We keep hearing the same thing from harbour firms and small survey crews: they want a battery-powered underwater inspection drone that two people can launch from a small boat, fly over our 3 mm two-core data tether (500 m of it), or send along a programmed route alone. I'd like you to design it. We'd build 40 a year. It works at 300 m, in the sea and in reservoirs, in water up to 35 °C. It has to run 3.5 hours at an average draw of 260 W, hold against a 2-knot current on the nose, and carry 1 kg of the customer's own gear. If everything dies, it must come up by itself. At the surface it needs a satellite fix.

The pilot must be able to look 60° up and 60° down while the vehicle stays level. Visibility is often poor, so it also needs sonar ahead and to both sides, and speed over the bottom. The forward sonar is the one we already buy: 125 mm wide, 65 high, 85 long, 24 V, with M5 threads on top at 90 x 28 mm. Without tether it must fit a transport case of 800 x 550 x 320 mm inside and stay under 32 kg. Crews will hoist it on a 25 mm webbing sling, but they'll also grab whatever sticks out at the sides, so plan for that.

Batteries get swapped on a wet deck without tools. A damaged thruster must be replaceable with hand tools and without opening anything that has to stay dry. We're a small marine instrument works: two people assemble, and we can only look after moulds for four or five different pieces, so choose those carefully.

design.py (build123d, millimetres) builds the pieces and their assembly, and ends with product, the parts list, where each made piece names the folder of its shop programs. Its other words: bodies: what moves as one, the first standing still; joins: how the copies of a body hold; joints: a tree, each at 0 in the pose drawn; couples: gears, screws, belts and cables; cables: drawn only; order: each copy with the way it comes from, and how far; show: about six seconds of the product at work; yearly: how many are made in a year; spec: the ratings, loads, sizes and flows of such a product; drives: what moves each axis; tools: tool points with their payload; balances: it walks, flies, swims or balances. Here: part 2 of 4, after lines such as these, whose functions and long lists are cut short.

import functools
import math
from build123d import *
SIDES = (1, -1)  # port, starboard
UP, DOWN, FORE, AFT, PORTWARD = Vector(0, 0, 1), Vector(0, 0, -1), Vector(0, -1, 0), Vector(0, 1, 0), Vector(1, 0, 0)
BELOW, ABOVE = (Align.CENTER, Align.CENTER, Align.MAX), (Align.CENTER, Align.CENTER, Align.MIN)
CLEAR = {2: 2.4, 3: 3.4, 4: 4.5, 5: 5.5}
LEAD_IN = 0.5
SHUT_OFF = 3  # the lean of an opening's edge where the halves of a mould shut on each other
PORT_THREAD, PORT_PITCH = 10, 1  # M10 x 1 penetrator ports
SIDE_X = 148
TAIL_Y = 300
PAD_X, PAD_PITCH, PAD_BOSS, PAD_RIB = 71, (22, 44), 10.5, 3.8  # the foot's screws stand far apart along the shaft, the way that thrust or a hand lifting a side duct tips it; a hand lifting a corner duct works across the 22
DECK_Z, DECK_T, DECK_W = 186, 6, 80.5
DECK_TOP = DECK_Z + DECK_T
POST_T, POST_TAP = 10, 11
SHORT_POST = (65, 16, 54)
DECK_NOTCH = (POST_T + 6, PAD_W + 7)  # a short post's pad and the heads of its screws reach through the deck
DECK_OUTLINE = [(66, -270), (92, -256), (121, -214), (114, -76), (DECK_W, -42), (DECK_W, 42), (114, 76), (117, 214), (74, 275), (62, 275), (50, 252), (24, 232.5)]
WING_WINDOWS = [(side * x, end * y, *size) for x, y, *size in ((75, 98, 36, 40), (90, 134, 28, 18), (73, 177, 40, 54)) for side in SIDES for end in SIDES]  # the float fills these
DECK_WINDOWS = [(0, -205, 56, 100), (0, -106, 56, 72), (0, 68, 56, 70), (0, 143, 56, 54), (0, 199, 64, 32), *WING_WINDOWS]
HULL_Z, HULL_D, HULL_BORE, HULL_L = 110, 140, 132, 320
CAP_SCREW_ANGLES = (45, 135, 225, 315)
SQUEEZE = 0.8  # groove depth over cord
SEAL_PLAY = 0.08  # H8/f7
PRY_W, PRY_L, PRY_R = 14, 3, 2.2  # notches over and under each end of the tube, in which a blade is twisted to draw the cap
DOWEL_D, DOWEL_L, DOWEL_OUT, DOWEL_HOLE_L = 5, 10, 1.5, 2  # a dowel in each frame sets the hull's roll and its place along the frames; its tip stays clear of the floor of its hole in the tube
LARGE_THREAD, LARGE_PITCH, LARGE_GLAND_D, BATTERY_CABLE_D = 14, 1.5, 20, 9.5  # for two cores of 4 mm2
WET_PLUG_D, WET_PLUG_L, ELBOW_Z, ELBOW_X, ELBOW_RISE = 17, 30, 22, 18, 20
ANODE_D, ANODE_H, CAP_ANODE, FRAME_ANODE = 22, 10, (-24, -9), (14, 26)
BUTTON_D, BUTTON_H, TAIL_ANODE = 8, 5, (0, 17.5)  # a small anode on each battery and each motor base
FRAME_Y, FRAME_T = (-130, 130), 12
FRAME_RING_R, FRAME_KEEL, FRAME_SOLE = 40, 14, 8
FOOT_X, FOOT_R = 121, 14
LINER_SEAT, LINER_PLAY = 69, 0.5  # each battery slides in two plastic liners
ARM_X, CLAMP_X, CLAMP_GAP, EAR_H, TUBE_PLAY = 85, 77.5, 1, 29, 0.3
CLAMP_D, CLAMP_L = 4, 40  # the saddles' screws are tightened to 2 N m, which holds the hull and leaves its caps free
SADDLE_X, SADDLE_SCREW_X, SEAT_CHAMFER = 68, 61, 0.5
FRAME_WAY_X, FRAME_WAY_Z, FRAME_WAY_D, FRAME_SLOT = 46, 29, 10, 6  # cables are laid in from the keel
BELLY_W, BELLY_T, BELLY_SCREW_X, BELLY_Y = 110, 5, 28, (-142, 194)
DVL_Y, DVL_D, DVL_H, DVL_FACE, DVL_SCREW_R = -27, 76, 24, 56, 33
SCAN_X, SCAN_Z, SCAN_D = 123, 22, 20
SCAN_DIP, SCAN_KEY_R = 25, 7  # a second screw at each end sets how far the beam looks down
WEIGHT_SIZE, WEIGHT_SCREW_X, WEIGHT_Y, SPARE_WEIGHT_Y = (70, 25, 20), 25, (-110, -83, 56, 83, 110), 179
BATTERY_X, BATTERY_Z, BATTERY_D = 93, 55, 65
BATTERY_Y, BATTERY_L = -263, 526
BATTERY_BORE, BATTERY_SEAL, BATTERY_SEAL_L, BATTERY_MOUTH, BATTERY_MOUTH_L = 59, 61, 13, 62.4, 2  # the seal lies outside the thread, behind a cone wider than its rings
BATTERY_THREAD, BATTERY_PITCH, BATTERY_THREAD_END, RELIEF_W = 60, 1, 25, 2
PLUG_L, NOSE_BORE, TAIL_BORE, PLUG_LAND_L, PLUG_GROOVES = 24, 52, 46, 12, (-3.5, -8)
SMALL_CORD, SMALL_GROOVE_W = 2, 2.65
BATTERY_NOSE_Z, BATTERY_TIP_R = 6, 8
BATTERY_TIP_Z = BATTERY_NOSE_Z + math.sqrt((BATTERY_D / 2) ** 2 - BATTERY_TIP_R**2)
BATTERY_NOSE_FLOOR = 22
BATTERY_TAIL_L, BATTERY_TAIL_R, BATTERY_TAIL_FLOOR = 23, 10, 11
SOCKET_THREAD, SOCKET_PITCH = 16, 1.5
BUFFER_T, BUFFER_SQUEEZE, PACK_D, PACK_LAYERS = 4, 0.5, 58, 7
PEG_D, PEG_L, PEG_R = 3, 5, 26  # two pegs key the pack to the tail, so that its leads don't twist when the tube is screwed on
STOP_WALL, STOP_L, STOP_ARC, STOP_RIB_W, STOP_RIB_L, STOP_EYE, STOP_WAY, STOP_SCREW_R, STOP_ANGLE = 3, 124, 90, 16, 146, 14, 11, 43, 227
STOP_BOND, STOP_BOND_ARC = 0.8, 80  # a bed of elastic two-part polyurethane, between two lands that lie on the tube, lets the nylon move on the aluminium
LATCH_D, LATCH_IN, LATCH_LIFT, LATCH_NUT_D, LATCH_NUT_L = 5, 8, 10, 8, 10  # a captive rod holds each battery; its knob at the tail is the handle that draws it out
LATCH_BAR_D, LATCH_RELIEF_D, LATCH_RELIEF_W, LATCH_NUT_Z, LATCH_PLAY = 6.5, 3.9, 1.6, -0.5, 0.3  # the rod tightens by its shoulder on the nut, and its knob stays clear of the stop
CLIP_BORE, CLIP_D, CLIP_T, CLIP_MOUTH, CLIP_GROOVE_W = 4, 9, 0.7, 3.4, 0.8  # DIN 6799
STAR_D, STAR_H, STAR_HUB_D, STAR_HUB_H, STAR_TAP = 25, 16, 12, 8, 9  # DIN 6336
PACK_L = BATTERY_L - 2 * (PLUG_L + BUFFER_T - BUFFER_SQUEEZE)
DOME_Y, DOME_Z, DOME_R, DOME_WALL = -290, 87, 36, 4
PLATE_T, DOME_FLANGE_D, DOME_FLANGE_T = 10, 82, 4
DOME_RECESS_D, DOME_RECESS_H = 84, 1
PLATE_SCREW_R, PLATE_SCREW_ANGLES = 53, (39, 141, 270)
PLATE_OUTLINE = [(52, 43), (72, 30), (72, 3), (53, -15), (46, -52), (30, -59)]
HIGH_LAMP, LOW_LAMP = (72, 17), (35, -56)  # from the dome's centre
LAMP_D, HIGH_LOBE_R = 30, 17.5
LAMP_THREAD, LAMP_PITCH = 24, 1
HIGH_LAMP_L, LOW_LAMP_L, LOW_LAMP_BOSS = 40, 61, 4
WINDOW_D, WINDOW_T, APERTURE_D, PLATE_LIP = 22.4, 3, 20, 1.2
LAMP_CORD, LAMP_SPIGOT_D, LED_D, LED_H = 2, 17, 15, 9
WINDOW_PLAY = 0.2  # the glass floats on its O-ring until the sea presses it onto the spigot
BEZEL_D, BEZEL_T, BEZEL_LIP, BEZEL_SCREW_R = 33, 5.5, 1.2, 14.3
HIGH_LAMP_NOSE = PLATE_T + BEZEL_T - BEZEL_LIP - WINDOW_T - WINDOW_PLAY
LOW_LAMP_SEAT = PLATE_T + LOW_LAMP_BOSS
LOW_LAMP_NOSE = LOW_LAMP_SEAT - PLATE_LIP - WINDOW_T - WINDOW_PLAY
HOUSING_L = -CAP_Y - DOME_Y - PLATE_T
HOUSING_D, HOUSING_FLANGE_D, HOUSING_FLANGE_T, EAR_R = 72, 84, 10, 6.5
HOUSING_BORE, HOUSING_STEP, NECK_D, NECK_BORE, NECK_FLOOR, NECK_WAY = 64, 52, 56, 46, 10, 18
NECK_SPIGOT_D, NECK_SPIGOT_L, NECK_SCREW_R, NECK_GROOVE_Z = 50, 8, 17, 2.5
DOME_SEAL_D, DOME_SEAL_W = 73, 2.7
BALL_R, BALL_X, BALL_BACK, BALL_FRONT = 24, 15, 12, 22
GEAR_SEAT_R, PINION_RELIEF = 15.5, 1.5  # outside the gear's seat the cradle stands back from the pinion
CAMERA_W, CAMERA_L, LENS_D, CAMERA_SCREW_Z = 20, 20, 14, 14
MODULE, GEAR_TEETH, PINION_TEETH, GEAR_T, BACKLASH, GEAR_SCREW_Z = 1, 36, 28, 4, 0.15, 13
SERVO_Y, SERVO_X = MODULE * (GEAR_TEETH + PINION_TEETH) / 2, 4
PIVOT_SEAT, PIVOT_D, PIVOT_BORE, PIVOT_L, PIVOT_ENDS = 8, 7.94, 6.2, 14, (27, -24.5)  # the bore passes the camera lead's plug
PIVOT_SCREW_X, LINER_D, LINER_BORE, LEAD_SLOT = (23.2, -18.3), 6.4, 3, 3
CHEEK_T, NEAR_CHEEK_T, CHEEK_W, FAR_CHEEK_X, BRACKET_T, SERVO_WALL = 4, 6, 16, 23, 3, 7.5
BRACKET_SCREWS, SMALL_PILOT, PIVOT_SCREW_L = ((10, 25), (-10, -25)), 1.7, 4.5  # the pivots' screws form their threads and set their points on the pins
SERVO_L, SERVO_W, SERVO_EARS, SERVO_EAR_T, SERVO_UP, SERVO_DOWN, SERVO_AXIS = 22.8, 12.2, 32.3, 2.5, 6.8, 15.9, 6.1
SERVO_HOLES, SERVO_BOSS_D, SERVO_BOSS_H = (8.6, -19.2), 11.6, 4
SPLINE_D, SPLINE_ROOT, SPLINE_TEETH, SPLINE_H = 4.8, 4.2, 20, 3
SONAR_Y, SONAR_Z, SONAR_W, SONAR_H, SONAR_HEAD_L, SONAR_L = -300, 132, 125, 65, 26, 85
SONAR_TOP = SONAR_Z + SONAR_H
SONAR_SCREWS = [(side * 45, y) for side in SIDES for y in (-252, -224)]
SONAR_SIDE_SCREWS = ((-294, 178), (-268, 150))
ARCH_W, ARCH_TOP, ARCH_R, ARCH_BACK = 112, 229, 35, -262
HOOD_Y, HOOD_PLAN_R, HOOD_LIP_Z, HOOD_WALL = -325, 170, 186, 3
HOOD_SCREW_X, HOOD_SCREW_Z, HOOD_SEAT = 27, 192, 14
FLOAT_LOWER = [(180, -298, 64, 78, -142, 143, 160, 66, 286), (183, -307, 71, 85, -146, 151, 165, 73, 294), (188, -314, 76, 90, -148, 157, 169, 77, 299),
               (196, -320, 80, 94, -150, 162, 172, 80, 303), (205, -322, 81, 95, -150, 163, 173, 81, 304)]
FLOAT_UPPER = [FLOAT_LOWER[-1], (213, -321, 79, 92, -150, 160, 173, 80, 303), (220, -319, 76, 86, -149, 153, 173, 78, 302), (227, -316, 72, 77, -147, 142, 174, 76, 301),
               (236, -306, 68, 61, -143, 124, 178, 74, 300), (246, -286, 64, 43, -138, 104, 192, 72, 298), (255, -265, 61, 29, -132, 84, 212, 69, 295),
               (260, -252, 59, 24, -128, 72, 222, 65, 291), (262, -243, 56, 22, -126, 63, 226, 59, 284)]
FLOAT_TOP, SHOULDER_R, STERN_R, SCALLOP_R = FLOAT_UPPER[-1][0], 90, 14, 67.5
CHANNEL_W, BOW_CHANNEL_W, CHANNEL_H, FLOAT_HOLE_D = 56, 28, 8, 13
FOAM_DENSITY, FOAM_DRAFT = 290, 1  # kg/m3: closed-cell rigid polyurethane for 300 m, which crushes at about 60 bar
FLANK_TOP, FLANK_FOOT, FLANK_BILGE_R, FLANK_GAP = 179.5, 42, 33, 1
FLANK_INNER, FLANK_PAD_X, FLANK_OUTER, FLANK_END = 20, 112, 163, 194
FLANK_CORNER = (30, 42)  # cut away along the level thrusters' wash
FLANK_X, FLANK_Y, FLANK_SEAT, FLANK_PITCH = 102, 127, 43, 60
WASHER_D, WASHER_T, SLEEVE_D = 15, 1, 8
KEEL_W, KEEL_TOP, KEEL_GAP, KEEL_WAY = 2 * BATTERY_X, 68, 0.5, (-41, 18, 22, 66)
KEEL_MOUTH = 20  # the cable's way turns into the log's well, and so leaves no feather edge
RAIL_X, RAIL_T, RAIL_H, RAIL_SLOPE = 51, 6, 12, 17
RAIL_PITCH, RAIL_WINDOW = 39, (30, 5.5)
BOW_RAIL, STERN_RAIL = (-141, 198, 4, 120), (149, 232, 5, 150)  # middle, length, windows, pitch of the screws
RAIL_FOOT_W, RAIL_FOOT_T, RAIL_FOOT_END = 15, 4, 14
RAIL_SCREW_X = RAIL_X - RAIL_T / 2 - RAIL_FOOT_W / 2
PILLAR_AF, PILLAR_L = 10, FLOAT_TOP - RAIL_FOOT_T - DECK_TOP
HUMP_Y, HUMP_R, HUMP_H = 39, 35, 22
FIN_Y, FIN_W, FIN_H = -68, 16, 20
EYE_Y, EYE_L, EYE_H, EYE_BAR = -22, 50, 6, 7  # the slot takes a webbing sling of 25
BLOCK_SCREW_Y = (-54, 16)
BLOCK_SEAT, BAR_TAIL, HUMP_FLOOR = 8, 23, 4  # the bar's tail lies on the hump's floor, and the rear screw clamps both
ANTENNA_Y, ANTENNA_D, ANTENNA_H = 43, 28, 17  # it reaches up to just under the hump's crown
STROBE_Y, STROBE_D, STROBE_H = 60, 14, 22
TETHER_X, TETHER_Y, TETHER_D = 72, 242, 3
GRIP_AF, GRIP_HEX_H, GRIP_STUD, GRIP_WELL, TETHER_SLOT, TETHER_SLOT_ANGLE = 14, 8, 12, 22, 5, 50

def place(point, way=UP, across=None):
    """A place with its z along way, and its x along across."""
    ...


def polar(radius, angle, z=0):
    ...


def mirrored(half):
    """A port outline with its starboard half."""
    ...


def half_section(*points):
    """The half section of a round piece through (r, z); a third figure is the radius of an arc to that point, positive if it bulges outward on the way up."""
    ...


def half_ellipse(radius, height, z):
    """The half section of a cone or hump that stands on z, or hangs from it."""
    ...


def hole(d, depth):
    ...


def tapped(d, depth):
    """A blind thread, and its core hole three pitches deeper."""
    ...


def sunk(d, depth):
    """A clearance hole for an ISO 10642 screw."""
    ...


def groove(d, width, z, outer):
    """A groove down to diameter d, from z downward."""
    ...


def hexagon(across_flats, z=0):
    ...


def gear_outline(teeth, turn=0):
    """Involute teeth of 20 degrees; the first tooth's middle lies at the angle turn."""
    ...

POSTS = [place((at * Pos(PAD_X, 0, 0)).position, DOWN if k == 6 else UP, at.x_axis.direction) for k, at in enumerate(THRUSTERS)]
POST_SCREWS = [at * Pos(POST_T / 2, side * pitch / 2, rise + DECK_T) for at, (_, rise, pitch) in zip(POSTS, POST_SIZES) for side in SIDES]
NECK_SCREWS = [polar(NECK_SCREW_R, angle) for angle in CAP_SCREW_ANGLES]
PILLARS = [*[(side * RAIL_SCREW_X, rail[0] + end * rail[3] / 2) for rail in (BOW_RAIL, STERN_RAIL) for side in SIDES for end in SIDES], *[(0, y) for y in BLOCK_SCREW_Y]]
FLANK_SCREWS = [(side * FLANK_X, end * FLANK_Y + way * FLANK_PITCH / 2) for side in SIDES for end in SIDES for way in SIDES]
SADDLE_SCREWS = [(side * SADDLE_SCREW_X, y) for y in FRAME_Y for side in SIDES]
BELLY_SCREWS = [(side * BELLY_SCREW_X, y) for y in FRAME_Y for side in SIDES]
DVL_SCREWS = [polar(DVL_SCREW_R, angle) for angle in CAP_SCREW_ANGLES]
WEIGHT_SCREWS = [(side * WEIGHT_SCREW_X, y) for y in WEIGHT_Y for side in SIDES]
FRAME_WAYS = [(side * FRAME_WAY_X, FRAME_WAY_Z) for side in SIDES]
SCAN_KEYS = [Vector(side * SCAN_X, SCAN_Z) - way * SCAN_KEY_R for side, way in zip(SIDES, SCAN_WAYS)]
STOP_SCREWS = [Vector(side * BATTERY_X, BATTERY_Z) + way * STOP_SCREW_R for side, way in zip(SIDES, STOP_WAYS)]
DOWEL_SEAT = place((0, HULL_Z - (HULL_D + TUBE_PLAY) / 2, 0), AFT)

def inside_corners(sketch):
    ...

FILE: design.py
def make_frame():
    """Stands in the xy plane, y up from the floor and z aft."""
    with BuildPart() as frame:
        with BuildSketch() as outline:
            Polygon(*mirrored([(BELLY_W / 2 + 6, FRAME_KEEL), (BELLY_W / 2 + 15, FRAME_SOLE), (FOOT_X, FRAME_SOLE), (FOOT_X + 11, FOOT_R), (FOOT_X + 11, BATTERY_Z), (ARM_X, BATTERY_Z), (ARM_X, HULL_Z)]), align=None)
            with Locations(*[(side * BATTERY_X, BATTERY_Z) for side in SIDES]):
                Circle(FRAME_RING_R)
            with Locations(*[(side * FOOT_X, FOOT_R) for side in SIDES]):
                Circle(FOOT_R)
            fillet(inside_corners(outline), 6)
            with Locations((0, HULL_Z)):
                Circle((HULL_D + TUBE_PLAY) / 2, mode=Mode.SUBTRACT)
            with Locations(*[(side * BATTERY_X, BATTERY_Z) for side in SIDES]):
                Circle(LINER_SEAT / 2, mode=Mode.SUBTRACT)
            with Locations(*FRAME_WAYS):
                Circle(FRAME_WAY_D / 2, mode=Mode.SUBTRACT)
                Rectangle(FRAME_SLOT, FRAME_WAY_Z, align=(Align.CENTER, Align.MAX), mode=Mode.SUBTRACT)
            with Locations(*[(side * SCAN_X, SCAN_Z) for side in SIDES]):
                Circle(CLEAR[4] / 2, mode=Mode.SUBTRACT)
            with Locations(*SCAN_KEYS):
                Circle(CLEAR[3] / 2, mode=Mode.SUBTRACT)
            with Locations(*STOP_SCREWS):
                Circle(LATCH_NUT_D / 2, mode=Mode.SUBTRACT)
            with Locations(FRAME_ANODE):
                Circle(5 / 2, mode=Mode.SUBTRACT)
        extrude(amount=FRAME_T / 2, both=True)
        with Locations(*[(side * BATTERY_X, BATTERY_Z, FRAME_T / 2) for side in SIDES]):  # leads the liners in
            Cone(LINER_SEAT / 2, LINER_SEAT / 2 + SEAT_CHAMFER, SEAT_CHAMFER, align=BELOW, mode=Mode.SUBTRACT)
        with Locations(DOWEL_SEAT * Pos(0, 0, 1)):
            hole(DOWEL_D, DOWEL_L - DOWEL_OUT + 1)
        for side in SIDES:
            with Locations(place((side * CLAMP_X, HULL_Z, 0), AFT)):
                tapped(CLAMP_D, 12)
            with Locations(place((side * BELLY_SCREW_X, FRAME_KEEL, 0), FORE)):
                tapped(5, 12)
    return frame.part


def make_battery_liner():
    """Bonded into a frame's ring; its mouth faces aft, along z."""
    bore, outside, end = (BATTERY_D + LINER_PLAY) / 2, LINER_SEAT / 2 - 0.05, FRAME_T / 2
    with BuildPart() as liner:
        revolve(half_section((bore, -end), (outside, -end), (outside, end), (bore + 0.8, end), (bore, end - 3)), Axis.Z)
    return liner.part


def make_saddle():
    """Stands in the xy plane, about the hull's axis."""
    top, ear = DECK_Z - HULL_Z, CLAMP_GAP + EAR_H
    with BuildPart() as saddle:
        with BuildSketch() as outline:
            Polygon(*mirrored([(ARM_X, CLAMP_GAP), (ARM_X, ear), (SADDLE_X, ear), (SADDLE_X, top)]), align=None)
            fillet(inside_corners(outline), 4.5)
            Circle((HULL_D + TUBE_PLAY) / 2, mode=Mode.SUBTRACT)
        extrude(amount=FRAME_T / 2, both=True)
        for side in SIDES:
            with Locations(place((side * CLAMP_X, ear, 0), AFT)):
                hole(CLEAR[CLAMP_D], EAR_H)
            with Locations(place((side * SADDLE_SCREW_X, top, 0), AFT)):
                tapped(5, 12)
    return saddle.part


def deck_plan(margin=0):
    with BuildSketch() as plan:
        Polygon(*mirrored(DECK_OUTLINE), align=None)
        if margin:
            offset(amount=margin, kind=Kind.INTERSECTION)
        fillet(plan.vertices(), 8)
    return plan.sketch


def tether_way(d):
    """A hole that is open outboard and aft: with its nut off the grip lifts out, and the tether leaves sideways with its plug on."""
    with BuildSketch() as way:
        with Locations((TETHER_X, TETHER_Y)):
            Circle(d / 2)
            Rectangle(60, TETHER_SLOT, rotation=TETHER_SLOT_ANGLE, align=(Align.MIN, Align.CENTER))
    return way.sketch


DECK_SCREWS = [*[Pos(x, y, DECK_TOP) for x, y in SADDLE_SCREWS + SONAR_SCREWS], *POST_SCREWS, *[place((x, y, DECK_Z), DOWN) for x, y in PILLARS]]


def make_deck():
    with BuildPart() as deck:
        with BuildSketch():
            add(deck_plan())
            for x, y, width, length in DECK_WINDOWS:
                with Locations((x, y)):
                    RectangleRounded(width, length, 6, mode=Mode.SUBTRACT)
            with Locations(*[Pos(at.position.X, at.position.Y) * Rot(0, 0, turn) for at, turn in zip(POSTS[4:], (0, 0, 90))]):
                RectangleRounded(2 * DECK_NOTCH[0], DECK_NOTCH[1], 1, mode=Mode.SUBTRACT)
            add(tether_way(PORT_THREAD + 0.6), mode=Mode.SUBTRACT)
        extrude(amount=DECK_T)
        with Locations(*[Pos(0, 0, -DECK_Z) * at for at in DECK_SCREWS]):
            sunk(5, DECK_T)
        with Locations(*[(x, y, DECK_T) for x, y in FLANK_SCREWS]):
            hole(5, DECK_T)
    return deck.part


def make_belly_guard():
    with BuildPart() as guard:
        with BuildSketch():
            with Locations((0, sum(BELLY_Y) / 2)):
                RectangleRounded(BELLY_W, BELLY_Y[1] - BELLY_Y[0], 12)
            with Locations((0, HULL_L / 2 - PRY_L)):  # lets a blade reach the rear cap's notch
                SlotOverall(2 * PRY_W, PRY_W, mode=Mode.SUBTRACT)
            with Locations(*BELLY_SCREWS, *WEIGHT_SCREWS, *[(side * WEIGHT_SCREW_X, SPARE_WEIGHT_Y) for side in SIDES]):
                Circle(CLEAR[5] / 2, mode=Mode.SUBTRACT)
            with Locations((0, DVL_Y)):
                Circle(DVL_FACE / 2 + 0.3, mode=Mode.SUBTRACT)
                with Locations(*DVL_SCREWS):
                    Circle(CLEAR[4] / 2, mode=Mode.SUBTRACT)
        extrude(amount=BELLY_T)
    return guard.part


def make_trim_weight():
    with BuildPart() as weight:
        Box(*WEIGHT_SIZE, align=ABOVE)
        with Locations(*[place((side * WEIGHT_SCREW_X, 0, 0), DOWN) for side in SIDES]):
            tapped(5, 8)
    return weight.part


def make_velocity_log():
    with BuildPart() as log:
        Cylinder(DVL_D / 2, DVL_H, align=ABOVE)
        Cylinder(DVL_FACE / 2, BELLY_T - 1, align=BELOW)
        with Locations(*[place(polar(15, angle, 1 - BELLY_T), DOWN) for angle in CAP_SCREW_ANGLES]):
            hole(18, 1)  # the four transducers
        with Locations(*[place(point, DOWN) for point in DVL_SCREWS]):
            hole(4, 9)
    return log.part


SCAN_L = FRAME_Y[1] - FRAME_Y[0] - FRAME_T
SCAN_TAPS = [(place((x, 0, end * SCAN_L / 2), (0, 0, end)), d) for end in SIDES for x, d in ((0, 4), (-SCAN_KEY_R, 3))]


def make_side_scan():
    with BuildPart() as bar:
        Cylinder(SCAN_D / 2, SCAN_L)
        with Locations((SCAN_D / 2, 0)):
            Box(3, SCAN_D, SCAN_L - 24, mode=Mode.SUBTRACT)  # radiating face
        for at, d in SCAN_TAPS:
            with Locations(at):
                hole(d, 10)
    return bar.part


# ---------------------------------------------------------------- batteries

BATTERY_SEAT = [(BATTERY_THREAD / 2, -BATTERY_SEAL_L), (BATTERY_SEAL / 2, LEAD_IN - BATTERY_SEAL_L), (BATTERY_SEAL / 2, -BATTERY_MOUTH_L), (BATTERY_MOUTH / 2, 0)]  # from the tube's end
BATTERY_RELIEF_D, PLUG_RELIEF_D = BATTERY_THREAD + 0.4, BATTERY_THREAD - 1.6
PLUG_LAND_D = BATTERY_SEAL - SEAL_PLAY
PLUG_SPIGOT = [(BATTERY_THREAD / 2 - 0.7, -PLUG_L), (BATTERY_THREAD / 2, 0.7 - PLUG_L), (BATTERY_THREAD / 2, -PLUG_LAND_L), (PLUG_LAND_D / 2, 1 - PLUG_LAND_L), (PLUG_LAND_D / 2, 0), (BATTERY_D / 2, 0)]
PEG_HOLES = [place((side * PEG_R, 0, -PLUG_L), DOWN) for side in SIDES]
PLUG_GROOVE_D = BATTERY_SEAL - 2 * SQUEEZE * SMALL_CORD
NOSE_OUTSIDE = [(BATTERY_D / 2, BATTERY_NOSE_Z), (BATTERY_TIP_R, BATTERY_TIP_Z, BATTERY_D / 2)]
TAIL_OUTSIDE = [(BATTERY_D / 2, BATTERY_TAIL_L - BATTERY_TAIL_R), (BATTERY_D / 2 - BATTERY_TAIL_R, BATTERY_TAIL_L, BATTERY_TAIL_R)]


def plug_inside(bore, floor):
    return [(bore / 2 - 8, floor), (bore / 2, floor - 8, -8), (bore / 2, -PLUG_L)]


def make_battery_tube():
    deep = -BATTERY_THREAD_END - RELIEF_W
    seat = [(BATTERY_BORE / 2, deep), (BATTERY_RELIEF_D / 2, deep), (BATTERY_RELIEF_D / 2, -BATTERY_THREAD_END), (BATTERY_THREAD / 2, -BATTERY_THREAD_END), *BATTERY_SEAT]
    top = [(r, z + BATTERY_L / 2) for r, z in seat]
    with BuildPart() as tube:
        revolve(half_section(*[(r, -z) for r, z in top], (BATTERY_D / 2, -BATTERY_L / 2), (BATTERY_D / 2, BATTERY_L / 2), *reversed(top)), Axis.Z)
    return tube.part


def battery_plug(outside, bore, floor, thread):
    """A threaded end with two radial O-rings; its shoulder lies on z = 0."""
    with BuildPart() as plug:
        revolve(half_section((thread / 2, floor), *plug_inside(bore, floor), *PLUG_SPIGOT, *outside, (thread / 2, outside[-1][1])), Axis.Z)
        for z in PLUG_GROOVES:
            groove(PLUG_GROOVE_D, SMALL_GROOVE_W, z, BATTERY_D)
        groove(PLUG_RELIEF_D, RELIEF_W, -PLUG_LAND_L, BATTERY_D)
    return plug.part


def make_battery_nose():
    return battery_plug(NOSE_OUTSIDE, NOSE_BORE, BATTERY_NOSE_FLOOR, PORT_THREAD)


def make_battery_tail():
    with BuildPart() as tail:
        add(battery_plug(TAIL_OUTSIDE, TAIL_BORE, BATTERY_TAIL_FLOOR, SOCKET_THREAD))
        with Locations(*PEG_HOLES):
            hole(PEG_D + 0.2, PEG_L + 1)
        with Locations((*TAIL_ANODE, BATTERY_TAIL_L)):
            tapped(3, 6)
    return tail.part


def make_battery_stop():
    """Bonded to the tube, clear of hull and stern duct; its face, on z = 0, lands on the stern frame, and its rib carries the latch rod aft to the tail."""
    with BuildPart() as stop:
        with BuildSketch():
            Circle(BATTERY_D / 2 + STOP_WALL)
            Polygon((0, 0), *[polar(BATTERY_D, turn * STOP_ARC / 2) for turn in (-1, 0, 1)], align=None, mode=Mode.INTERSECT)
        extrude(amount=STOP_L)
        with BuildSketch():
            SlotCenterPoint((STOP_SCREW_R / 2, 0), (STOP_SCREW_R, 0), STOP_RIB_W)
        extrude(amount=STOP_RIB_L)
        with Locations((0, 0, STOP_RIB_L)):
            hole(BATTERY_D + 0.1, STOP_RIB_L)
        with BuildSketch():  # the glue's bed
            Circle(BATTERY_D / 2 + STOP_BOND)
            Polygon((0, 0), *[polar(BATTERY_D, turn * STOP_BOND_ARC / 2) for turn in (-1, 0, 1)], align=None, mode=Mode.INTERSECT)
        extrude(amount=STOP_RIB_L, mode=Mode.SUBTRACT)
        with Locations((STOP_SCREW_R - STOP_WAY / 2, 0, STOP_EYE)):  # open between the two eyes
            Box(STOP_RIB_W, STOP_WAY, STOP_RIB_L - 2 * STOP_EYE, align=(Align.MIN, Align.CENTER, Align.MIN), mode=Mode.SUBTRACT)
        with Locations((STOP_SCREW_R, 0, STOP_RIB_L)):
            hole(LATCH_BAR_D + 0.5, STOP_RIB_L)
    return stop.part


LATCH_KNOB_Z = STOP_RIB_L + LATCH_PLAY  # the knob is set on its shoulder with strong thread locker
LATCH_RELIEFS = (LATCH_NUT_Z, LATCH_KNOB_Z + LATCH_RELIEF_W)
LATCH_ENDS, CLIP_Z = (-LATCH_IN, LATCH_KNOB_Z + STAR_TAP - 1), STOP_RIB_L - STOP_EYE - LATCH_LIFT  # screwed out of the frame, the rod pulls on the stop by its clip


def make_latch_rod():
    with BuildPart() as rod:
        with Locations((0, 0, LATCH_ENDS[0])):
            Cylinder(LATCH_D / 2, LATCH_ENDS[1] - LATCH_ENDS[0], align=ABOVE)
        chamfer(rod.edges().filter_by(GeomType.CIRCLE), LEAD_IN)
        with Locations((0, 0, LATCH_NUT_Z)):
            Cylinder(LATCH_BAR_D / 2, LATCH_KNOB_Z - LATCH_NUT_Z, align=ABOVE)
        for z in LATCH_RELIEFS:
            groove(LATCH_RELIEF_D, LATCH_RELIEF_W, z, LATCH_BAR_D)
        groove(CLIP_BORE, CLIP_GROOVE_W, CLIP_Z, CLIP_D)
    return rod.part


def make_latch_nut():
    with BuildPart() as nut:  # takes the wear off the frame
        Cylinder(LATCH_NUT_D / 2, LATCH_NUT_L, align=BELOW)
        hole(LATCH_D, LATCH_NUT_L)
    return nut.part


def make_latch_clip():
    with BuildPart() as clip:  # DIN 6799
        with BuildSketch():
            Circle(CLIP_D / 2)
            Circle(CLIP_BORE / 2, mode=Mode.SUBTRACT)
            Rectangle(CLIP_D, CLIP_MOUTH, align=(Align.MIN, Align.CENTER), mode=Mode.SUBTRACT)
        extrude(amount=CLIP_T)
    return clip.part


def make_latch_knob():
    with BuildPart() as knob:
        with BuildSketch(Plane.XY.offset(STAR_HUB_H)) as star:
            Circle(STAR_D / 2)
            with PolarLocations(STAR_D * 0.56, 7):
                Circle(STAR_D * 0.15, mode=Mode.SUBTRACT)
            fillet(star.vertices(), 1.5)
        extrude(amount=STAR_H - STAR_HUB_H)
        fillet(knob.faces().sort_by(Axis.Z)[-1].edges(), 0.8)
        Cylinder(STAR_HUB_D / 2, STAR_HUB_H, align=ABOVE)
        Cylinder(LATCH_D / 2, STAR_TAP, align=ABOVE, mode=Mode.SUBTRACT)
    return knob.part


def make_cell_pack():
    layer = 66
    with BuildPart() as pack:  # seven layers of seven 18650 cells in round holders, the protection board at the tail
        Cylinder(PACK_D / 2, PACK_L, align=ABOVE)
        for k in range(PACK_LAYERS):
            groove(PACK_D - 0.8, layer - 10, (k + 1) * layer - 5, BATTERY_D)
        with Locations(*[(side * PEG_R, 0, PACK_L) for side in SIDES]):
            Cylinder(PEG_D / 2, BUFFER_T - BUFFER_SQUEEZE + PEG_L, align=ABOVE)
    return pack.part


def make_pack_buffer():
    with BuildPart() as buffer:
        with BuildSketch():
            Circle(PACK_D / 2 - 0.2)
            Circle(TAIL_BORE / 2 - 3, mode=Mode.SUBTRACT)
            with PolarLocations(PACK_D / 2, 2):
                SlotCenterToCenter(PACK_D - 2 * PEG_R, PEG_D + 0.6, mode=Mode.SUBTRACT)
        extrude(amount=BUFFER_T)
    return buffer.part


def make_battery_socket():
    with BuildPart() as part:
        extrude(hexagon(22), 6)
        Cylinder(8, 16, align=ABOVE)
        Cylinder(SOCKET_THREAD / 2, 14, align=BELOW)
    return part.part


def make_battery_plug():
    with BuildPart() as plug:  # right-angled, its cable leaves toward +x
        with Locations((0, 0, 6)):
            Cylinder(11, 24, align=ABOVE)
            Cylinder(8, 10, align=ABOVE, mode=Mode.SUBTRACT)
        with Locations(place((0, 0, ELBOW_Z), PORTWARD)):
            Cylinder(BATTERY_CABLE_D / 2 + 1.5, ELBOW_X, align=ABOVE)
    return plug.part


# ---------------------------------------------------------------- nose

PLATE_SCREWS = [polar(PLATE_SCREW_R, angle) for angle in PLATE_SCREW_ANGLES]
HIGH_LAMPS = [(side * HIGH_LAMP[0], HIGH_LAMP[1]) for side in SIDES]
LOW_LAMPS = [(side * LOW_LAMP[0], LOW_LAMP[1]) for side in SIDES]
BEZEL_SCREWS = [polar(BEZEL_SCREW_R, angle) for angle in CAP_SCREW_ANGLES]
DOME_HOLE_D, DOME_CHAMFER = 2 * DOME_R + 0.6, 2


def make_front_plate():
    """About the dome's axis; its front lies on z = 0."""
    with BuildPart() as plate:
        with BuildSketch() as outline:
            Polygon(*reversed(mirrored(PLATE_OUTLINE)), align=None)
            Circle(DOME_FLANGE_D / 2 + 3)
            with Locations(*HIGH_LAMPS):
                Circle(HIGH_LOBE_R)
            with Locations(*LOW_LAMPS):
                Circle(LAMP_D / 2)
            fillet(inside_corners(outline), 5)
        extrude(amount=-PLATE_T)
        with Locations(*[(x, y, -PLATE_T) for x, y in LOW_LAMPS]):
            Cylinder(LAMP_D / 2, LOW_LAMP_BOSS, align=BELOW)
        hole(DOME_HOLE_D, PLATE_T)
        Cone(DOME_HOLE_D / 2, DOME_HOLE_D / 2 + DOME_CHAMFER, DOME_CHAMFER, align=BELOW, mode=Mode.SUBTRACT)
        hole(DOME_RECESS_D, DOME_RECESS_H)
        with Locations(place((0, 0, -PLATE_T), DOWN)):
            hole(DOME_FLANGE_D + 0.4, DOME_FLANGE_T)
        with Locations(*PLATE_SCREWS):
            hole(CLEAR[5], PLATE_T)
        with Locations(*HIGH_LAMPS):
            hole(LAMP_THREAD, PLATE_T)
            with Locations(*BEZEL_SCREWS):
                tapped(2, 5.5)
        with Locations(*[place((x, y, -LOW_LAMP_SEAT), DOWN) for x, y in LOW_LAMPS]):
            hole(APERTURE_D, LOW_LAMP_SEAT)
            hole(LAMP_THREAD - LAMP_PITCH, LOW_LAMP_SEAT - PLATE_LIP)
            hole(LAMP_THREAD, LOW_LAMP_NOSE - 0.4)
    return plate.part


DOME_INSIDE = [(0, DOME_R - DOME_WALL), (DOME_R - DOME_WALL, 0, DOME_WALL - DOME_R), (DOME_R - DOME_WALL, -PLATE_T)]
DOME_OUTSIDE = [(DOME_FLANGE_D / 2, -PLATE_T), (DOME_FLANGE_D / 2, DOME_FLANGE_T - PLATE_T), (DOME_R, DOME_FLANGE_T - PLATE_T), (DOME_R, 0), (0, DOME_R, DOME_R)]


def make_dome():
    with BuildPart() as dome:
        revolve(half_section(*DOME_INSIDE, *DOME_OUTSIDE), Axis.Z)
    return dome.part


NECK_END, NECK_LAND_D = -HOUSING_L - NECK_SPIGOT_L, NECK_SPIGOT_D - SEAL_PLAY
NECK_GROOVE_D = NECK_SPIGOT_D - 2 * SQUEEZE * SMALL_CORD
HOUSING_OUTSIDE = [(NECK_LAND_D / 2 - LEAD_IN, NECK_END), (NECK_LAND_D / 2, NECK_END + 1), (NECK_LAND_D / 2, -HOUSING_L), (NECK_D / 2, -HOUSING_L), (NECK_D / 2, -HOUSING_STEP - 16), (HOUSING_D / 2, -HOUSING_STEP - 8), (HOUSING_D / 2, -HOUSING_FLANGE_T)]
HOUSING_INSIDE = [(HOUSING_BORE / 2 + LEAD_IN, 0), (HOUSING_BORE / 2, -LEAD_IN), (HOUSING_BORE / 2, -HOUSING_STEP), (NECK_BORE / 2, -HOUSING_STEP), (NECK_BORE / 2, NECK_FLOOR - HOUSING_L), (NECK_WAY / 2, NECK_FLOOR - HOUSING_L)]


def make_camera_housing():
    """Its front lies on z = 0."""
    with BuildPart() as housing:
        with BuildSketch() as flange:
            Circle(HOUSING_FLANGE_D / 2)
            for angle in PLATE_SCREW_ANGLES:
                SlotCenterPoint(polar(PLATE_SCREW_R / 2, angle), polar(PLATE_SCREW_R, angle), 2 * EAR_R)
            fillet(inside_corners(flange), 6)
        extrude(amount=-HOUSING_FLANGE_T)
        revolve(half_section((0, NECK_END), *HOUSING_OUTSIDE, (0, -HOUSING_FLANGE_T)), Axis.Z)
        revolve(half_section((0, 0), *HOUSING_INSIDE, (NECK_WAY / 2, NECK_END), (0, NECK_END)), Axis.Z, mode=Mode.SUBTRACT)
        groove(NECK_GROOVE_D, SMALL_GROOVE_W, -HOUSING_L - NECK_GROOVE_Z, NECK_D)
        groove(DOME_SEAL_D - DOME_SEAL_W, SQUEEZE * SMALL_CORD, 0, DOME_SEAL_D + DOME_SEAL_W)
        with Locations(*PLATE_SCREWS):
            hole(5, HOUSING_FLANGE_T)
        with Locations(*[(x, y, -HOUSING_STEP) for x, y in BRACKET_SCREWS]):
            tapped(3, 6)
        with Locations(*[place(point + (0, 0, NECK_END), DOWN) for point in NECK_SCREWS]):
            tapped(4, 10)
    return housing.part


LAMP_SEAL_H, LAMP_RELIEF_D, LAMP_RELIEF_W, LAMP_PORT_L = SQUEEZE * LAMP_CORD - WINDOW_PLAY, LAMP_THREAD - 1.5, 1.6, 16


def lamp_outside(nose, length):
    return [(LAMP_D / 2 - 2, -length), (LAMP_D / 2, 2 - length), (LAMP_D / 2, 0), (LAMP_THREAD / 2, 0), (LAMP_THREAD / 2, nose - LAMP_SEAL_H - 0.6), (LAMP_THREAD / 2 - 0.6, nose - LAMP_SEAL_H), (LAMP_SPIGOT_D / 2, nose - LAMP_SEAL_H), (LAMP_SPIGOT_D / 2, nose)]


def lamp_body(nose, length):
    """Its shoulder lies on z = 0; the O-ring lies round the spigot and holds the window off it."""
    with BuildPart() as body:
        revolve(half_section((0, -length), *lamp_outside(nose, length), (0, nose)), Axis.Z)
        groove(LAMP_RELIEF_D, LAMP_RELIEF_W, LAMP_RELIEF_W, LAMP_D)
        with Locations((0, 0, nose)):
            hole(LED_D, LED_H + 0.5)
            hole(PORT_THREAD - PORT_PITCH, nose + length)
        with Locations(place((0, 0, -length), DOWN)):
            hole(PORT_THREAD, LAMP_PORT_L)
    return body.part


def make_high_lamp_body():
    return lamp_body(HIGH_LAMP_NOSE, HIGH_LAMP_L)


def make_low_lamp_body():
    return lamp_body(LOW_LAMP_NOSE, LOW_LAMP_L)


BEZEL_INSIDE = [(APERTURE_D / 2, BEZEL_T - BEZEL_LIP), (WINDOW_D / 2 + 0.2, BEZEL_T - BEZEL_LIP), (WINDOW_D / 2 + 0.2, 0.6), (LAMP_THREAD / 2 + 0.1, 0.6), (LAMP_THREAD / 2 + 0.1, 0)]


def make_bezel():
    with BuildPart() as bezel:
        revolve(half_section(*BEZEL_INSIDE, (BEZEL_D / 2, 0), (BEZEL_D / 2, BEZEL_T - 0.3), (BEZEL_D / 2 - 0.3, BEZEL_T), (APERTURE_D / 2, BEZEL_T)), Axis.Z)
        with Locations(*[point + (0, 0, BEZEL_T) for point in BEZEL_SCREWS]):
            hole(2.2, BEZEL_T)
    return bezel.part


def make_window():
    with BuildPart() as window:
        Cylinder(WINDOW_D / 2, WINDOW_T, align=ABOVE)
    return window.part


def make_led_module():
    with BuildPart() as module:  # emitter on a metal-core board, in its reflector
        revolve(half_section((0, 0), (LED_D / 2 - 0.1, 0), (LED_D / 2 - 0.1, LED_H), (LED_D / 2 - 0.6, LED_H), (3, 2), (2.5, 2), (0, 4.5, 2.5)), Axis.Z)
    return module.part


def make_sonar():
    """Lies as in the vehicle."""
    with BuildPart() as sonar:
        with BuildSketch(Plane.XZ.offset(-SONAR_Y)):
            with Locations((0, SONAR_Z + SONAR_H / 2)):
                RectangleRounded(SONAR_W, SONAR_H, 12)
        extrude(amount=-SONAR_HEAD_L)
        fillet(sonar.edges().group_by(Axis.Y)[0], 2)
        with BuildSketch(Plane.XZ.offset(-SONAR_Y - SONAR_HEAD_L)):
            with Locations((0, (SONAR_Z + DECK_Z) / 2)):
                RectangleRounded(SONAR_W, DECK_Z - SONAR_Z, 10)
        extrude(amount=SONAR_HEAD_L - SONAR_L)
        with BuildSketch(Plane.XZ.offset(-SONAR_Y)):  # receiving and sending arrays
            with Locations((0, 175), (0, 160)):
                RectangleRounded(SONAR_W - 20, 11, 3)
        extrude(amount=-0.8, mode=Mode.SUBTRACT)
        with Locations(*[(x, y, DECK_Z) for x, y in SONAR_SCREWS]):
            hole(5, 12)
        with Locations(*HOOD_HOLES):
            hole(4, 8)
        with Locations(*SONAR_SIDE_HOLES):
            hole(4, 8)
    return sonar.part

HOOD_HOLES = [place((side * HOOD_SCREW_X, SONAR_Y, HOOD_SCREW_Z), FORE) for side in SIDES]
SONAR_SIDE_HOLES = [place((side * SONAR_W / 2, y, z), (side, 0, 0)) for side in SIDES for y, z in SONAR_SIDE_SCREWS]


def arch(y, inset):
    with BuildSketch(Plane.XZ.offset(-y)) as sketch:
        with Locations((0, ARCH_TOP - inset)):
            RectangleRounded(ARCH_W - 2 * inset, 120, ARCH_R - inset, align=(Align.CENTER, Align.MAX))
    return sketch.sketch


def make_hood():
    """Lies as in the vehicle."""
    r = HOOD_PLAN_R
    with BuildPart() as brow:
        revolve(half_section((0, HOOD_LIP_Z), (r - 6, HOOD_LIP_Z), (r, HOOD_LIP_Z + 6, 6), (r, 204), (r - 20, ARCH_TOP + 3, 30), (0, ARCH_TOP + 3)), Axis.Z)
    with BuildPart() as hood:
        with Locations((0, HOOD_Y + r)):
            add(brow.part)
        extrude(arch(ARCH_BACK - 1, 0.5), 80, mode=Mode.INTERSECT)
        with Locations((0, SONAR_Y, SONAR_TOP)):
            Box(SONAR_W, 80, 30, align=(Align.CENTER, Align.MIN, Align.MAX), mode=Mode.SUBTRACT)
        extrude(arch(ARCH_BACK, 0.5 + HOOD_WALL), ARCH_BACK - SONAR_Y, mode=Mode.SUBTRACT)
        with Locations(*[at * Pos(0, 0, 30) for at in HOOD_HOLES]):
            hole(8.2, 30 - HOOD_SEAT)
            hole(CLEAR[4], 30)
    return hood.part


# ---------------------------------------------------------------- camera tilt, about the dome's centre

BRACKET_Y = PLATE_T + HOUSING_STEP
GEAR_HOLES = [(0, side * GEAR_SCREW_Z) for side in SIDES]
SPLINE = [polar((SPLINE_ROOT if k % 2 else SPLINE_D) / 2, 180 * k / SPLINE_TEETH) for k in range(2 * SPLINE_TEETH)]
PIVOT_SCREWS = [Pos(x, 0, CHEEK_W / 2) for x in PIVOT_SCREW_X]
PINION_FLOOR = SERVO_X + SERVO_UP + SERVO_BOSS_H + SPLINE_H - BALL_X


def make_cradle():
    with BuildPart() as cradle:
        Sphere(BALL_R, rotation=(0, 90, 0))
        with Locations((0, BALL_BACK)):
            Box(2 * BALL_X, BALL_BACK + BALL_FRONT, 2 * BALL_R + 2, align=(Align.CENTER, Align.MAX, Align.CENTER), mode=Mode.INTERSECT)
        with BuildSketch(Plane.YZ.offset(BALL_X)):
            Circle(BALL_R)
            Circle(GEAR_SEAT_R, mode=Mode.SUBTRACT)
        extrude(amount=-PINION_RELIEF, mode=Mode.SUBTRACT)
        with Locations(place((0, BALL_BACK, 0), AFT)):
            Box(CAMERA_W + 0.4, CAMERA_W + 0.4, CAMERA_L + 0.2, align=BELOW, mode=Mode.SUBTRACT)
            hole(LENS_D + 0.6, 2 * BALL_R)
            with Locations(*[(0, side * CAMERA_SCREW_Z) for side in SIDES]):
                hole(SMALL_PILOT, 9)
        with Locations(*[place((side * BALL_X, 0, 0), (side, 0, 0)) for side in SIDES]):
            hole(PIVOT_SEAT, BALL_X)
        with Locations((-BALL_X, 0)):  # the camera slides in with its lead on
            Box(BALL_X, BALL_BACK, LEAD_SLOT, align=(Align.MIN, Align.MIN, Align.CENTER), mode=Mode.SUBTRACT)
        with Locations(*[place((BALL_X, y, z), (1, 0, 0)) for y, z in GEAR_HOLES]):
            hole(SMALL_PILOT, 7)
    return cradle.part


def make_camera():
    with BuildPart() as camera:
        with Locations(place((0, BALL_BACK, 0), AFT)):
            Box(CAMERA_W, CAMERA_W, CAMERA_L, align=BELOW)
            Box(CAMERA_W, 2 * CAMERA_SCREW_Z + 5, 1.6, align=ABOVE)
            Cylinder(LENS_D / 2, BALL_BACK + BALL_FRONT + 1, align=BELOW)
            with Locations(*[(0, side * CAMERA_SCREW_Z, 1.6) for side in SIDES]):
                hole(2.4, 1.6)
        with Locations(place((0, -BALL_FRONT - 1, 0), FORE)):
            Cone(3, LENS_D / 2 - 1, 1.5, align=BELOW, mode=Mode.SUBTRACT)
    return camera.part


def make_camera_bracket():
    near, gear_side = -BALL_X - 0.3, BALL_X + GEAR_T + 0.3
    with BuildPart() as bracket:
        with BuildSketch(Plane.XZ.offset(-BRACKET_Y)):
            Circle(HOUSING_BORE / 2 - 0.4)
            with Locations(*BRACKET_SCREWS):
                Circle(CLEAR[3] / 2, mode=Mode.SUBTRACT)
            with Locations((-9, 14)):
                Circle(7.5, mode=Mode.SUBTRACT)
        extrude(amount=BRACKET_T)
        for x, thickness in ((near - NEAR_CHEEK_T, NEAR_CHEEK_T), (FAR_CHEEK_X, CHEEK_T)):
            with BuildSketch(Plane.YZ.offset(x)):
                Circle(CHEEK_W / 2)
                Rectangle(BRACKET_Y - 1, CHEEK_W, align=(Align.MIN, Align.CENTER))
            extrude(amount=thickness)
        with Locations(place((gear_side, 0, 0), (1, 0, 0))):
            Cylinder(CHEEK_W / 2, FAR_CHEEK_X - gear_side, align=ABOVE)
        with Locations(place((30, 0, 0), (1, 0, 0))):
            hole(PIVOT_SEAT, 60)
        with Locations(*PIVOT_SCREWS):
            hole(SMALL_PILOT, CHEEK_W / 2)
        with Locations(place((30, SERVO_Y, 0), (1, 0, 0))):  # lets the key reach the pinion's screw
            hole(5, 10)
        with BuildSketch(Plane.YZ.offset(SERVO_X)):  # servo wall
            with Locations((BALL_R + 2, 0)):
                Rectangle(BRACKET_Y - BALL_R - 3, 48, align=(Align.MIN, Align.CENTER))
            with Locations((SERVO_Y - 2, SERVO_AXIS - SERVO_L / 2)):
                Rectangle(SERVO_W + 4.5, SERVO_L + 0.5, mode=Mode.SUBTRACT)
            with Locations(*[(SERVO_Y, z) for z in SERVO_HOLES]):
                Circle(SMALL_PILOT / 2, mode=Mode.SUBTRACT)
        extrude(amount=-SERVO_WALL)
    return bracket.part


def make_tilt_gear():
    with BuildPart() as gear:
        extrude(gear_outline(GEAR_TEETH), GEAR_T)
        with Locations((0, 0, GEAR_T)):
            hole(PIVOT_SEAT, GEAR_T)
            with Locations(*GEAR_HOLES):
                hole(2.4, GEAR_T)
    return gear.part


def make_tilt_pinion():
    with BuildPart() as pinion:
        extrude(gear_outline(PINION_TEETH), GEAR_T)
        Hole(2.2 / 2)
        with BuildSketch():
            Polygon(*SPLINE, align=None)
        extrude(amount=PINION_FLOOR, mode=Mode.SUBTRACT)
    return pinion.part


def make_pivot_pin():
    with BuildPart() as pin:
        Cylinder(PIVOT_D / 2, PIVOT_L, align=ABOVE)
        chamfer(pin.edges().sort_by(Axis.Z)[-1], 0.3)
        Hole(PIVOT_BORE / 2)
    return pin.part


def make_servo_case():
    with BuildPart() as case:
        with Locations((SERVO_AXIS - SERVO_L / 2, 0)):
            Box(SERVO_EARS, SERVO_W, SERVO_EAR_T, align=ABOVE)
            with Locations((0, 0, SERVO_UP)):
                Box(SERVO_L, SERVO_W, SERVO_UP + SERVO_DOWN, align=BELOW)
        with Locations((0, 0, SERVO_UP + SERVO_BOSS_H)):
            Cylinder(SERVO_BOSS_D / 2, SERVO_BOSS_H, align=BELOW)
            hole(SPLINE_D + 0.1, 4)
        with Locations(*[(x, 0, SERVO_EAR_T) for x in SERVO_HOLES]):
            hole(2.3, SERVO_EAR_T)
    return case.part


def make_servo_output():
    with BuildPart() as output:
        with Locations((0, 0, SERVO_UP + SERVO_BOSS_H)):
            Cylinder(SPLINE_D / 2, 4, align=BELOW)
        with BuildSketch(Plane.XY.offset(SERVO_UP + SERVO_BOSS_H)):
            Polygon(*SPLINE, align=None)
        extrude(amount=SPLINE_H)
        with Locations((0, 0, SERVO_UP + SERVO_BOSS_H + SPLINE_H)):
            hole(2, 5)
    return output.part


# ---------------------------------------------------------------- float, rails and top block


def float_level(z, nose_y, nose_x, nose_r, bow_y, width, stern_y, stern_x, end_y):
    half = [(nose_x, nose_y, nose_r), (width, bow_y, SHOULDER_R), (width, stern_y, SHOULDER_R / 2), (stern_x, end_y, STERN_R)]
    with BuildSketch(Plane.XY.offset(z)) as level:
        Polygon(*mirrored([corner[:2] for corner in half]), align=None)
        for x, y, radius in half:
            fillet([v for v in level.vertices() if math.hypot(abs(v.X) - x, v.Y - y) < 0.01], radius)
    return level.sketch


@functools.cache
def float_halves():
    """The float's outer body below and above its widest line."""
    halves = []
    for rows in (FLOAT_LOWER, FLOAT_UPPER):
        with BuildPart() as half:
            loft([float_level(*row) for row in rows])
        halves.append(half.part)
    return halves


@functools.cache
def float_pockets():
    """What the lower half of the mould takes out of the float."""
    floor = FLOAT_LOWER[0][0] - 5
    with BuildPart() as pockets:
        with BuildSketch(Plane.XY.offset(floor)):
            add(deck_plan(1))
            Rectangle(2 * FLANK_PAD_X + 6, 2 * FLANK_Y)
            with Locations((0, TAIL_Y)):
                Rectangle(2 * SCALLOP_R + 30, 2 * SCALLOP_R + 15)
        extrude(amount=DECK_TOP - floor)
        with BuildSketch(Plane.XY.offset(DECK_TOP)):
            for x, y, width, length in WING_WINDOWS:
                with Locations((x, y)):
                    RectangleRounded(width - 1.5, length - 1.5, 6)
        extrude(amount=0.5 - DECK_T, taper=FOAM_DRAFT, mode=Mode.SUBTRACT)
        with Locations(*[(side * SIDE_X, 0, floor) for side in SIDES], (0, TAIL_Y, floor)):
            Cylinder(SCALLOP_R, 100, align=ABOVE)
        extrude(arch(ARCH_BACK, 0), 80)
        with BuildSketch(Plane.XZ.offset(-SONAR_Y - SONAR_HEAD_L - 6)):
            with Locations((0, SONAR_TOP + 1)):
                RectangleRounded(SONAR_W + 16, 80, 19, align=(Align.CENTER, Align.MAX))
        extrude(amount=70)
        with BuildSketch(Plane.XY.offset(floor)):  # cable channels
            SlotOverall(2 * SIDE_X, 2 * CHANNEL_H)
            with Locations((0, 110)):
                RectangleRounded(CHANNEL_W, 230, 10)
            with Locations(*[(side * DECK_W, 0) for side in SIDES]):  # room for the side thrusters' feet
                RectangleRounded(2 * DECK_NOTCH[0] + 6, SHORT_POST[0], 8)
            RectangleRounded(BOW_CHANNEL_W, 430, 10)
        extrude(amount=DECK_TOP + CHANNEL_H - floor)
        with BuildSketch(Plane.XY.offset(floor)):  # room for the tail post and its cable
            with Locations((0, 222)):
                RectangleRounded(CHANNEL_W - 6, 60, 8)
            with Locations((0, TAIL_Y - PAD_X + POST_T)):
                RectangleRounded(2 * RAIL_SCREW_X, 5 * POST_T, 8)
        extrude(amount=240 - floor)
        with Locations(*[(x, y, floor) for x, y in PILLARS]):
            Cylinder(FLOAT_HOLE_D / 2, 100, align=ABOVE)
        with Locations((0, ANTENNA_Y, floor)):  # lets the antenna's plug through
            Cylinder(WET_PLUG_D / 2 + 2, 100, align=ABOVE)
        extrude(Pos(0, 0, floor) * tether_way(GRIP_WELL), 100)
    return pockets.part


@functools.cache
def rail_beds():
    """What the upper half of the mould takes out of it."""
    with BuildPart() as beds:
        with BuildSketch(Plane.XY.offset(FLOAT_TOP - RAIL_FOOT_T)):
            for y, _, _, pitch in (BOW_RAIL, STERN_RAIL):
                with Locations(*[(side * (RAIL_SCREW_X + RAIL_T / 2), y) for side in SIDES]):
                    Rectangle(RAIL_FOOT_W + RAIL_T + 1, pitch + 2 * RAIL_FOOT_END + 1)
        extrude(amount=2 * RAIL_FOOT_T)
    return beds.part


def make_float():
    """Lies as in the vehicle."""
    with BuildPart() as foam:
        add(float_halves())
        add(float_pockets(), mode=Mode.SUBTRACT)
        add(rail_beds(), mode=Mode.SUBTRACT)
    return foam.part


def flank_plan():
    """The port flank float from above, notched for saddles, end caps and the side thruster with its post."""
    frame, notch, cap = FRAME_Y[1], FRAME_T / 2 + FLANK_GAP, HULL_D / 2 + 4
    corner = [(FLANK_OUTER - FLANK_CORNER[0], FLANK_END), (FLANK_OUTER, FLANK_END - FLANK_CORNER[1])]
    half = [(FLANK_INNER, frame - notch), (ARM_X + 1.5, frame - notch), (ARM_X + 1.5, frame + notch), (cap, frame + notch), (cap, FLANK_END), *corner]
    with BuildSketch() as plan:
        Polygon(*[(x, -y) for x, y in half], *reversed(half), align=None)
        fillet([v for v in plan.vertices() if v.X > FLANK_PAD_X], 20)
        with Locations((SIDE_X, 0)):
            SlotCenterPoint((SCALLOP_R, 0), (0, 0), 2 * SCALLOP_R, mode=Mode.SUBTRACT)
            Rectangle(PAD_X + POST_T + 7, SHORT_POST[0] + 4, align=(Align.MAX, Align.CENTER), mode=Mode.SUBTRACT)
        fillet([v for v in plan.vertices() if v.X > SIDE_X and abs(v.Y) < SCALLOP_R + 1] + [v for v in plan.vertices() if abs(v.Y) == FLANK_END and v.X < ARM_X], 8)
    return plan.sketch


def make_flank_float():
    """Lies as on the vehicle's port side."""
    slope, hull, battery = math.tan(math.radians(FOAM_DRAFT)), HULL_D / 2 + FLANK_GAP, BATTERY_D / 2 + 1.5
    roof, skirt, side = BATTERY_Z + battery, BATTERY_X + battery + slope * (BATTERY_Z - FLANK_FOOT), FLANK_OUTER - slope * (FLANK_TOP - FLANK_FOOT - FLANK_BILGE_R) + 0.2
    with BuildPart() as foam:
        extrude(Pos(0, 0, FLANK_TOP) * flank_plan(), FLANK_FOOT - FLANK_TOP, taper=FOAM_DRAFT)
        with BuildSketch(Plane.XY.offset(FLANK_TOP)):  # the pad that bears on the deck
            add(flank_plan())
            Rectangle(2 * FLANK_PAD_X, 2 * FLANK_END, mode=Mode.INTERSECT)
        extrude(amount=DECK_Z - FLANK_TOP, taper=FOAM_DRAFT)
        with BuildSketch(Plane.XZ):  # room for hull and battery, and the round bilge
            with BuildLine():
                RadiusArc((0, HULL_Z + hull), (hull, HULL_Z), hull)
                Polyline((hull, HULL_Z), (hull + slope * (HULL_Z - roof), roof), (BATTERY_X, roof))
                RadiusArc((BATTERY_X, roof), (BATTERY_X + battery, BATTERY_Z), battery)
                Polyline((BATTERY_X + battery, BATTERY_Z), (skirt, FLANK_FOOT), (side - FLANK_BILGE_R, FLANK_FOOT + 0.5))
                RadiusArc((side - FLANK_BILGE_R, FLANK_FOOT + 0.5), (side, FLANK_FOOT + FLANK_BILGE_R), -FLANK_BILGE_R - 1)
                Polyline((side, FLANK_FOOT + FLANK_BILGE_R), (side + 5, FLANK_FOOT + FLANK_BILGE_R), (side + 5, 0), (0, 0), (0, HULL_Z + hull))
            make_face()
        extrude(amount=FLANK_END, both=True, mode=Mode.SUBTRACT)
        with BuildSketch(Plane.XY.offset(BATTERY_Z + FRAME_RING_R + 7)):  # room for the frames' rings
            with Locations(*[(0, y) for y in FRAME_Y]):
                Rectangle(BATTERY_X + FRAME_RING_R + 2, FRAME_T + 5, align=(Align.MIN, Align.CENTER))
        extrude(amount=FLANK_FOOT - BATTERY_Z - FRAME_RING_R - 8, taper=-FOAM_DRAFT, mode=Mode.SUBTRACT)
        with Locations(*[(x, y, DECK_Z - FLANK_SEAT) for x, y in FLANK_SCREWS if x > 0]):
            Cone(SLEEVE_D / 2 + 0.7, SLEEVE_D / 2 + 0.1, FLANK_SEAT, align=ABOVE, mode=Mode.SUBTRACT)
            Cone(WASHER_D / 2 + 1.6, WASHER_D / 2 + 0.5, 62, align=BELOW, mode=Mode.SUBTRACT)
    return foam.part


KEEL_END = FRAME_Y[1] - FRAME_T / 2 - KEEL_GAP


def keel_tunnels():
    """The trim weights lie in a tunnel under either end of the keel float, and come down with the belly guard."""
    _, width, height = WEIGHT_SIZE
    room = width / 2 + KEEL_GAP + height * math.tan(math.radians(SHUT_OFF))
    walls = [max(y for y in WEIGHT_Y if y < 0) + room, min(y for y in WEIGHT_Y if y > 0) - room]
    with BuildPart() as tunnels:
        with BuildSketch(Plane.XY.offset(FRAME_KEEL)):
            for y, align in zip(walls, (Align.MAX, Align.MIN)):
                with Locations((0, y)):
                    Rectangle(KEEL_W + 10, KEEL_END + 5 - abs(y), align=(Align.CENTER, align))
            with Locations(KEEL_WAY[:2]):  # for the velocity log's cable
                RectangleRounded(*KEEL_WAY[2:], 4)
                with Locations((0, -KEEL_WAY[3] / 2)):
                    Rectangle(KEEL_WAY[2] + 4, KEEL_MOUTH, align=Align.MIN)
        extrude(amount=height + 1, taper=SHUT_OFF)
    return tunnels.part


def make_keel_float():
    """Lies as in the vehicle."""
    battery, slope = BATTERY_D / 2 + 1, math.tan(math.radians(FOAM_DRAFT))
    with BuildPart() as foam:
        with BuildSketch(Plane.XY.offset(FRAME_KEEL)):
            RectangleRounded(KEEL_W, 2 * KEEL_END, 4)
            with Locations((0, DVL_Y)):
                Circle(DVL_D / 2 + 1, mode=Mode.SUBTRACT)
        extrude(amount=KEEL_TOP - FRAME_KEEL, taper=FOAM_DRAFT)
        with BuildSketch(Plane.XZ):  # room for the hull and the batteries, open upward
            with Locations((0, HULL_Z)):
                Circle(HULL_D / 2 + KEEL_GAP)
            with Locations(*[(side * BATTERY_X, BATTERY_Z) for side in SIDES]):
                Circle(battery)
                Polygon(*mirrored([(battery, 0), (battery * (1 + slope), battery)]), align=None)
        extrude(amount=HULL_L / 2, both=True, mode=Mode.SUBTRACT)
        add(keel_tunnels(), mode=Mode.SUBTRACT)
    return foam.part


def rail(_, length, windows, pitch):
    """Runs along y and stands on z = 0, its foot sunk into the float on the -x side."""
    with BuildPart() as bar:
        with BuildSketch(Plane.YZ) as web:
            Polygon(*mirrored([(length / 2, 0), (length / 2, 1), (length / 2 - RAIL_SLOPE, RAIL_H)]), align=None)
            fillet(web.vertices().group_by(Axis.Y)[-1], 5)
            with Locations((0, RAIL_H / 2)):
                with GridLocations(RAIL_PITCH, 0, windows, 1):
                    RectangleRounded(*RAIL_WINDOW, 2.2, mode=Mode.SUBTRACT)
        extrude(amount=RAIL_T / 2, both=True)
        with Locations((RAIL_T / 2, 0)):
            Box(RAIL_T + RAIL_FOOT_W, pitch + 2 * RAIL_FOOT_END, RAIL_FOOT_T, align=(Align.MAX, Align.CENTER, Align.MAX))
        with Locations(*[(RAIL_SCREW_X - RAIL_X, end * pitch / 2) for end in SIDES]):
            sunk(4, RAIL_FOOT_T)
    return bar.part


def make_bow_rail():
    return rail(*BOW_RAIL)


def make_stern_rail():
    return rail(*STERN_RAIL)


PILLAR_TAP = 12


def make_pillar():
    with BuildPart() as pillar:
        extrude(hexagon(PILLAR_AF), PILLAR_L)
        with Locations(place((0, 0, 0), DOWN)):
            tapped(5, PILLAR_TAP)
        with Locations((0, 0, PILLAR_L)):
            tapped(4, PILLAR_TAP)
    return pillar.part


BAR_END = place((0, FIN_Y, FIN_H - 7), FORE)  # a thread for accessories, closed by a screw


def make_lifting_bar():
    """Stands on z = 0, at its y in the vehicle."""
    step = HUMP_Y - HUMP_R - 0.5
    with BuildPart() as bar:
        with BuildSketch(Plane.YZ):
            Polygon((FIN_Y, 0), (step, 0), (step, HUMP_FLOOR), (BAR_TAIL, HUMP_FLOOR), (BAR_TAIL, FIN_H), (FIN_Y, FIN_H), align=None)
        extrude(amount=FIN_W / 2, both=True)
        fillet(bar.edges().group_by(Axis.Z)[-1], 2.5)
        with BuildSketch(Plane.YZ):
            with Locations((EYE_Y, FIN_H - EYE_BAR - EYE_H / 2)):
                SlotOverall(EYE_L, EYE_H)
        extrude(amount=FIN_W, both=True, mode=Mode.SUBTRACT)
        with Locations((0, BLOCK_SCREW_Y[0])):
            Cylinder(FLOAT_HOLE_D / 2 - 0.5, RAIL_FOOT_T, align=BELOW)
        with Locations(*[(0, y, FIN_H) for y in BLOCK_SCREW_Y]):
            hole(7.6, FIN_H - BLOCK_SEAT)
            hole(CLEAR[4], FIN_H + RAIL_FOOT_T)
        with Locations(BAR_END):
            tapped(4, 6.5)
    return bar.part


def make_hump():
    """Stands on z = 0, at its y in the vehicle."""
    with BuildPart() as shell:
        revolve(half_ellipse(HUMP_R, HUMP_H, 0), Axis.Z)
    with BuildPart() as hump:
        with Locations((0, HUMP_Y)):
            add(shell.part)
        with Locations((0, BAR_TAIL + 0.3, HUMP_FLOOR)):  # the bed of the bar's tail
            Box(FIN_W + 0.4, HUMP_R, HUMP_H, align=(Align.CENTER, Align.MAX, Align.MIN), mode=Mode.SUBTRACT)
        with Locations((0, BLOCK_SCREW_Y[1])):
            Cylinder(FLOAT_HOLE_D / 2 - 0.5, RAIL_FOOT_T, align=BELOW)
            with Locations((0, 0, HUMP_FLOOR)):
                hole(CLEAR[4], HUMP_FLOOR + RAIL_FOOT_T)
        with Locations(place((0, ANTENNA_Y, 0), DOWN)):
            hole(ANTENNA_D + 0.4, ANTENNA_H + 0.1)
        with Locations((0, STROBE_Y, HUMP_H + 1)):
            hole(STROBE_D + 0.4, HUMP_H + 1)
    return hump.part


def make_antenna():
    with BuildPart() as antenna:
        Cylinder(ANTENNA_D / 2, ANTENNA_H, align=ABOVE)
        with Locations((0, STROBE_Y - ANTENNA_Y)):
            Cylinder(STROBE_D / 2, STROBE_H, align=ABOVE)
    return antenna.part


def make_strobe_lens():
    with BuildPart() as lens:
        revolve(half_ellipse(STROBE_D / 2 - 1, 6, 0), Axis.Z)
    return lens.part


TETHER_GRIP_L = 60
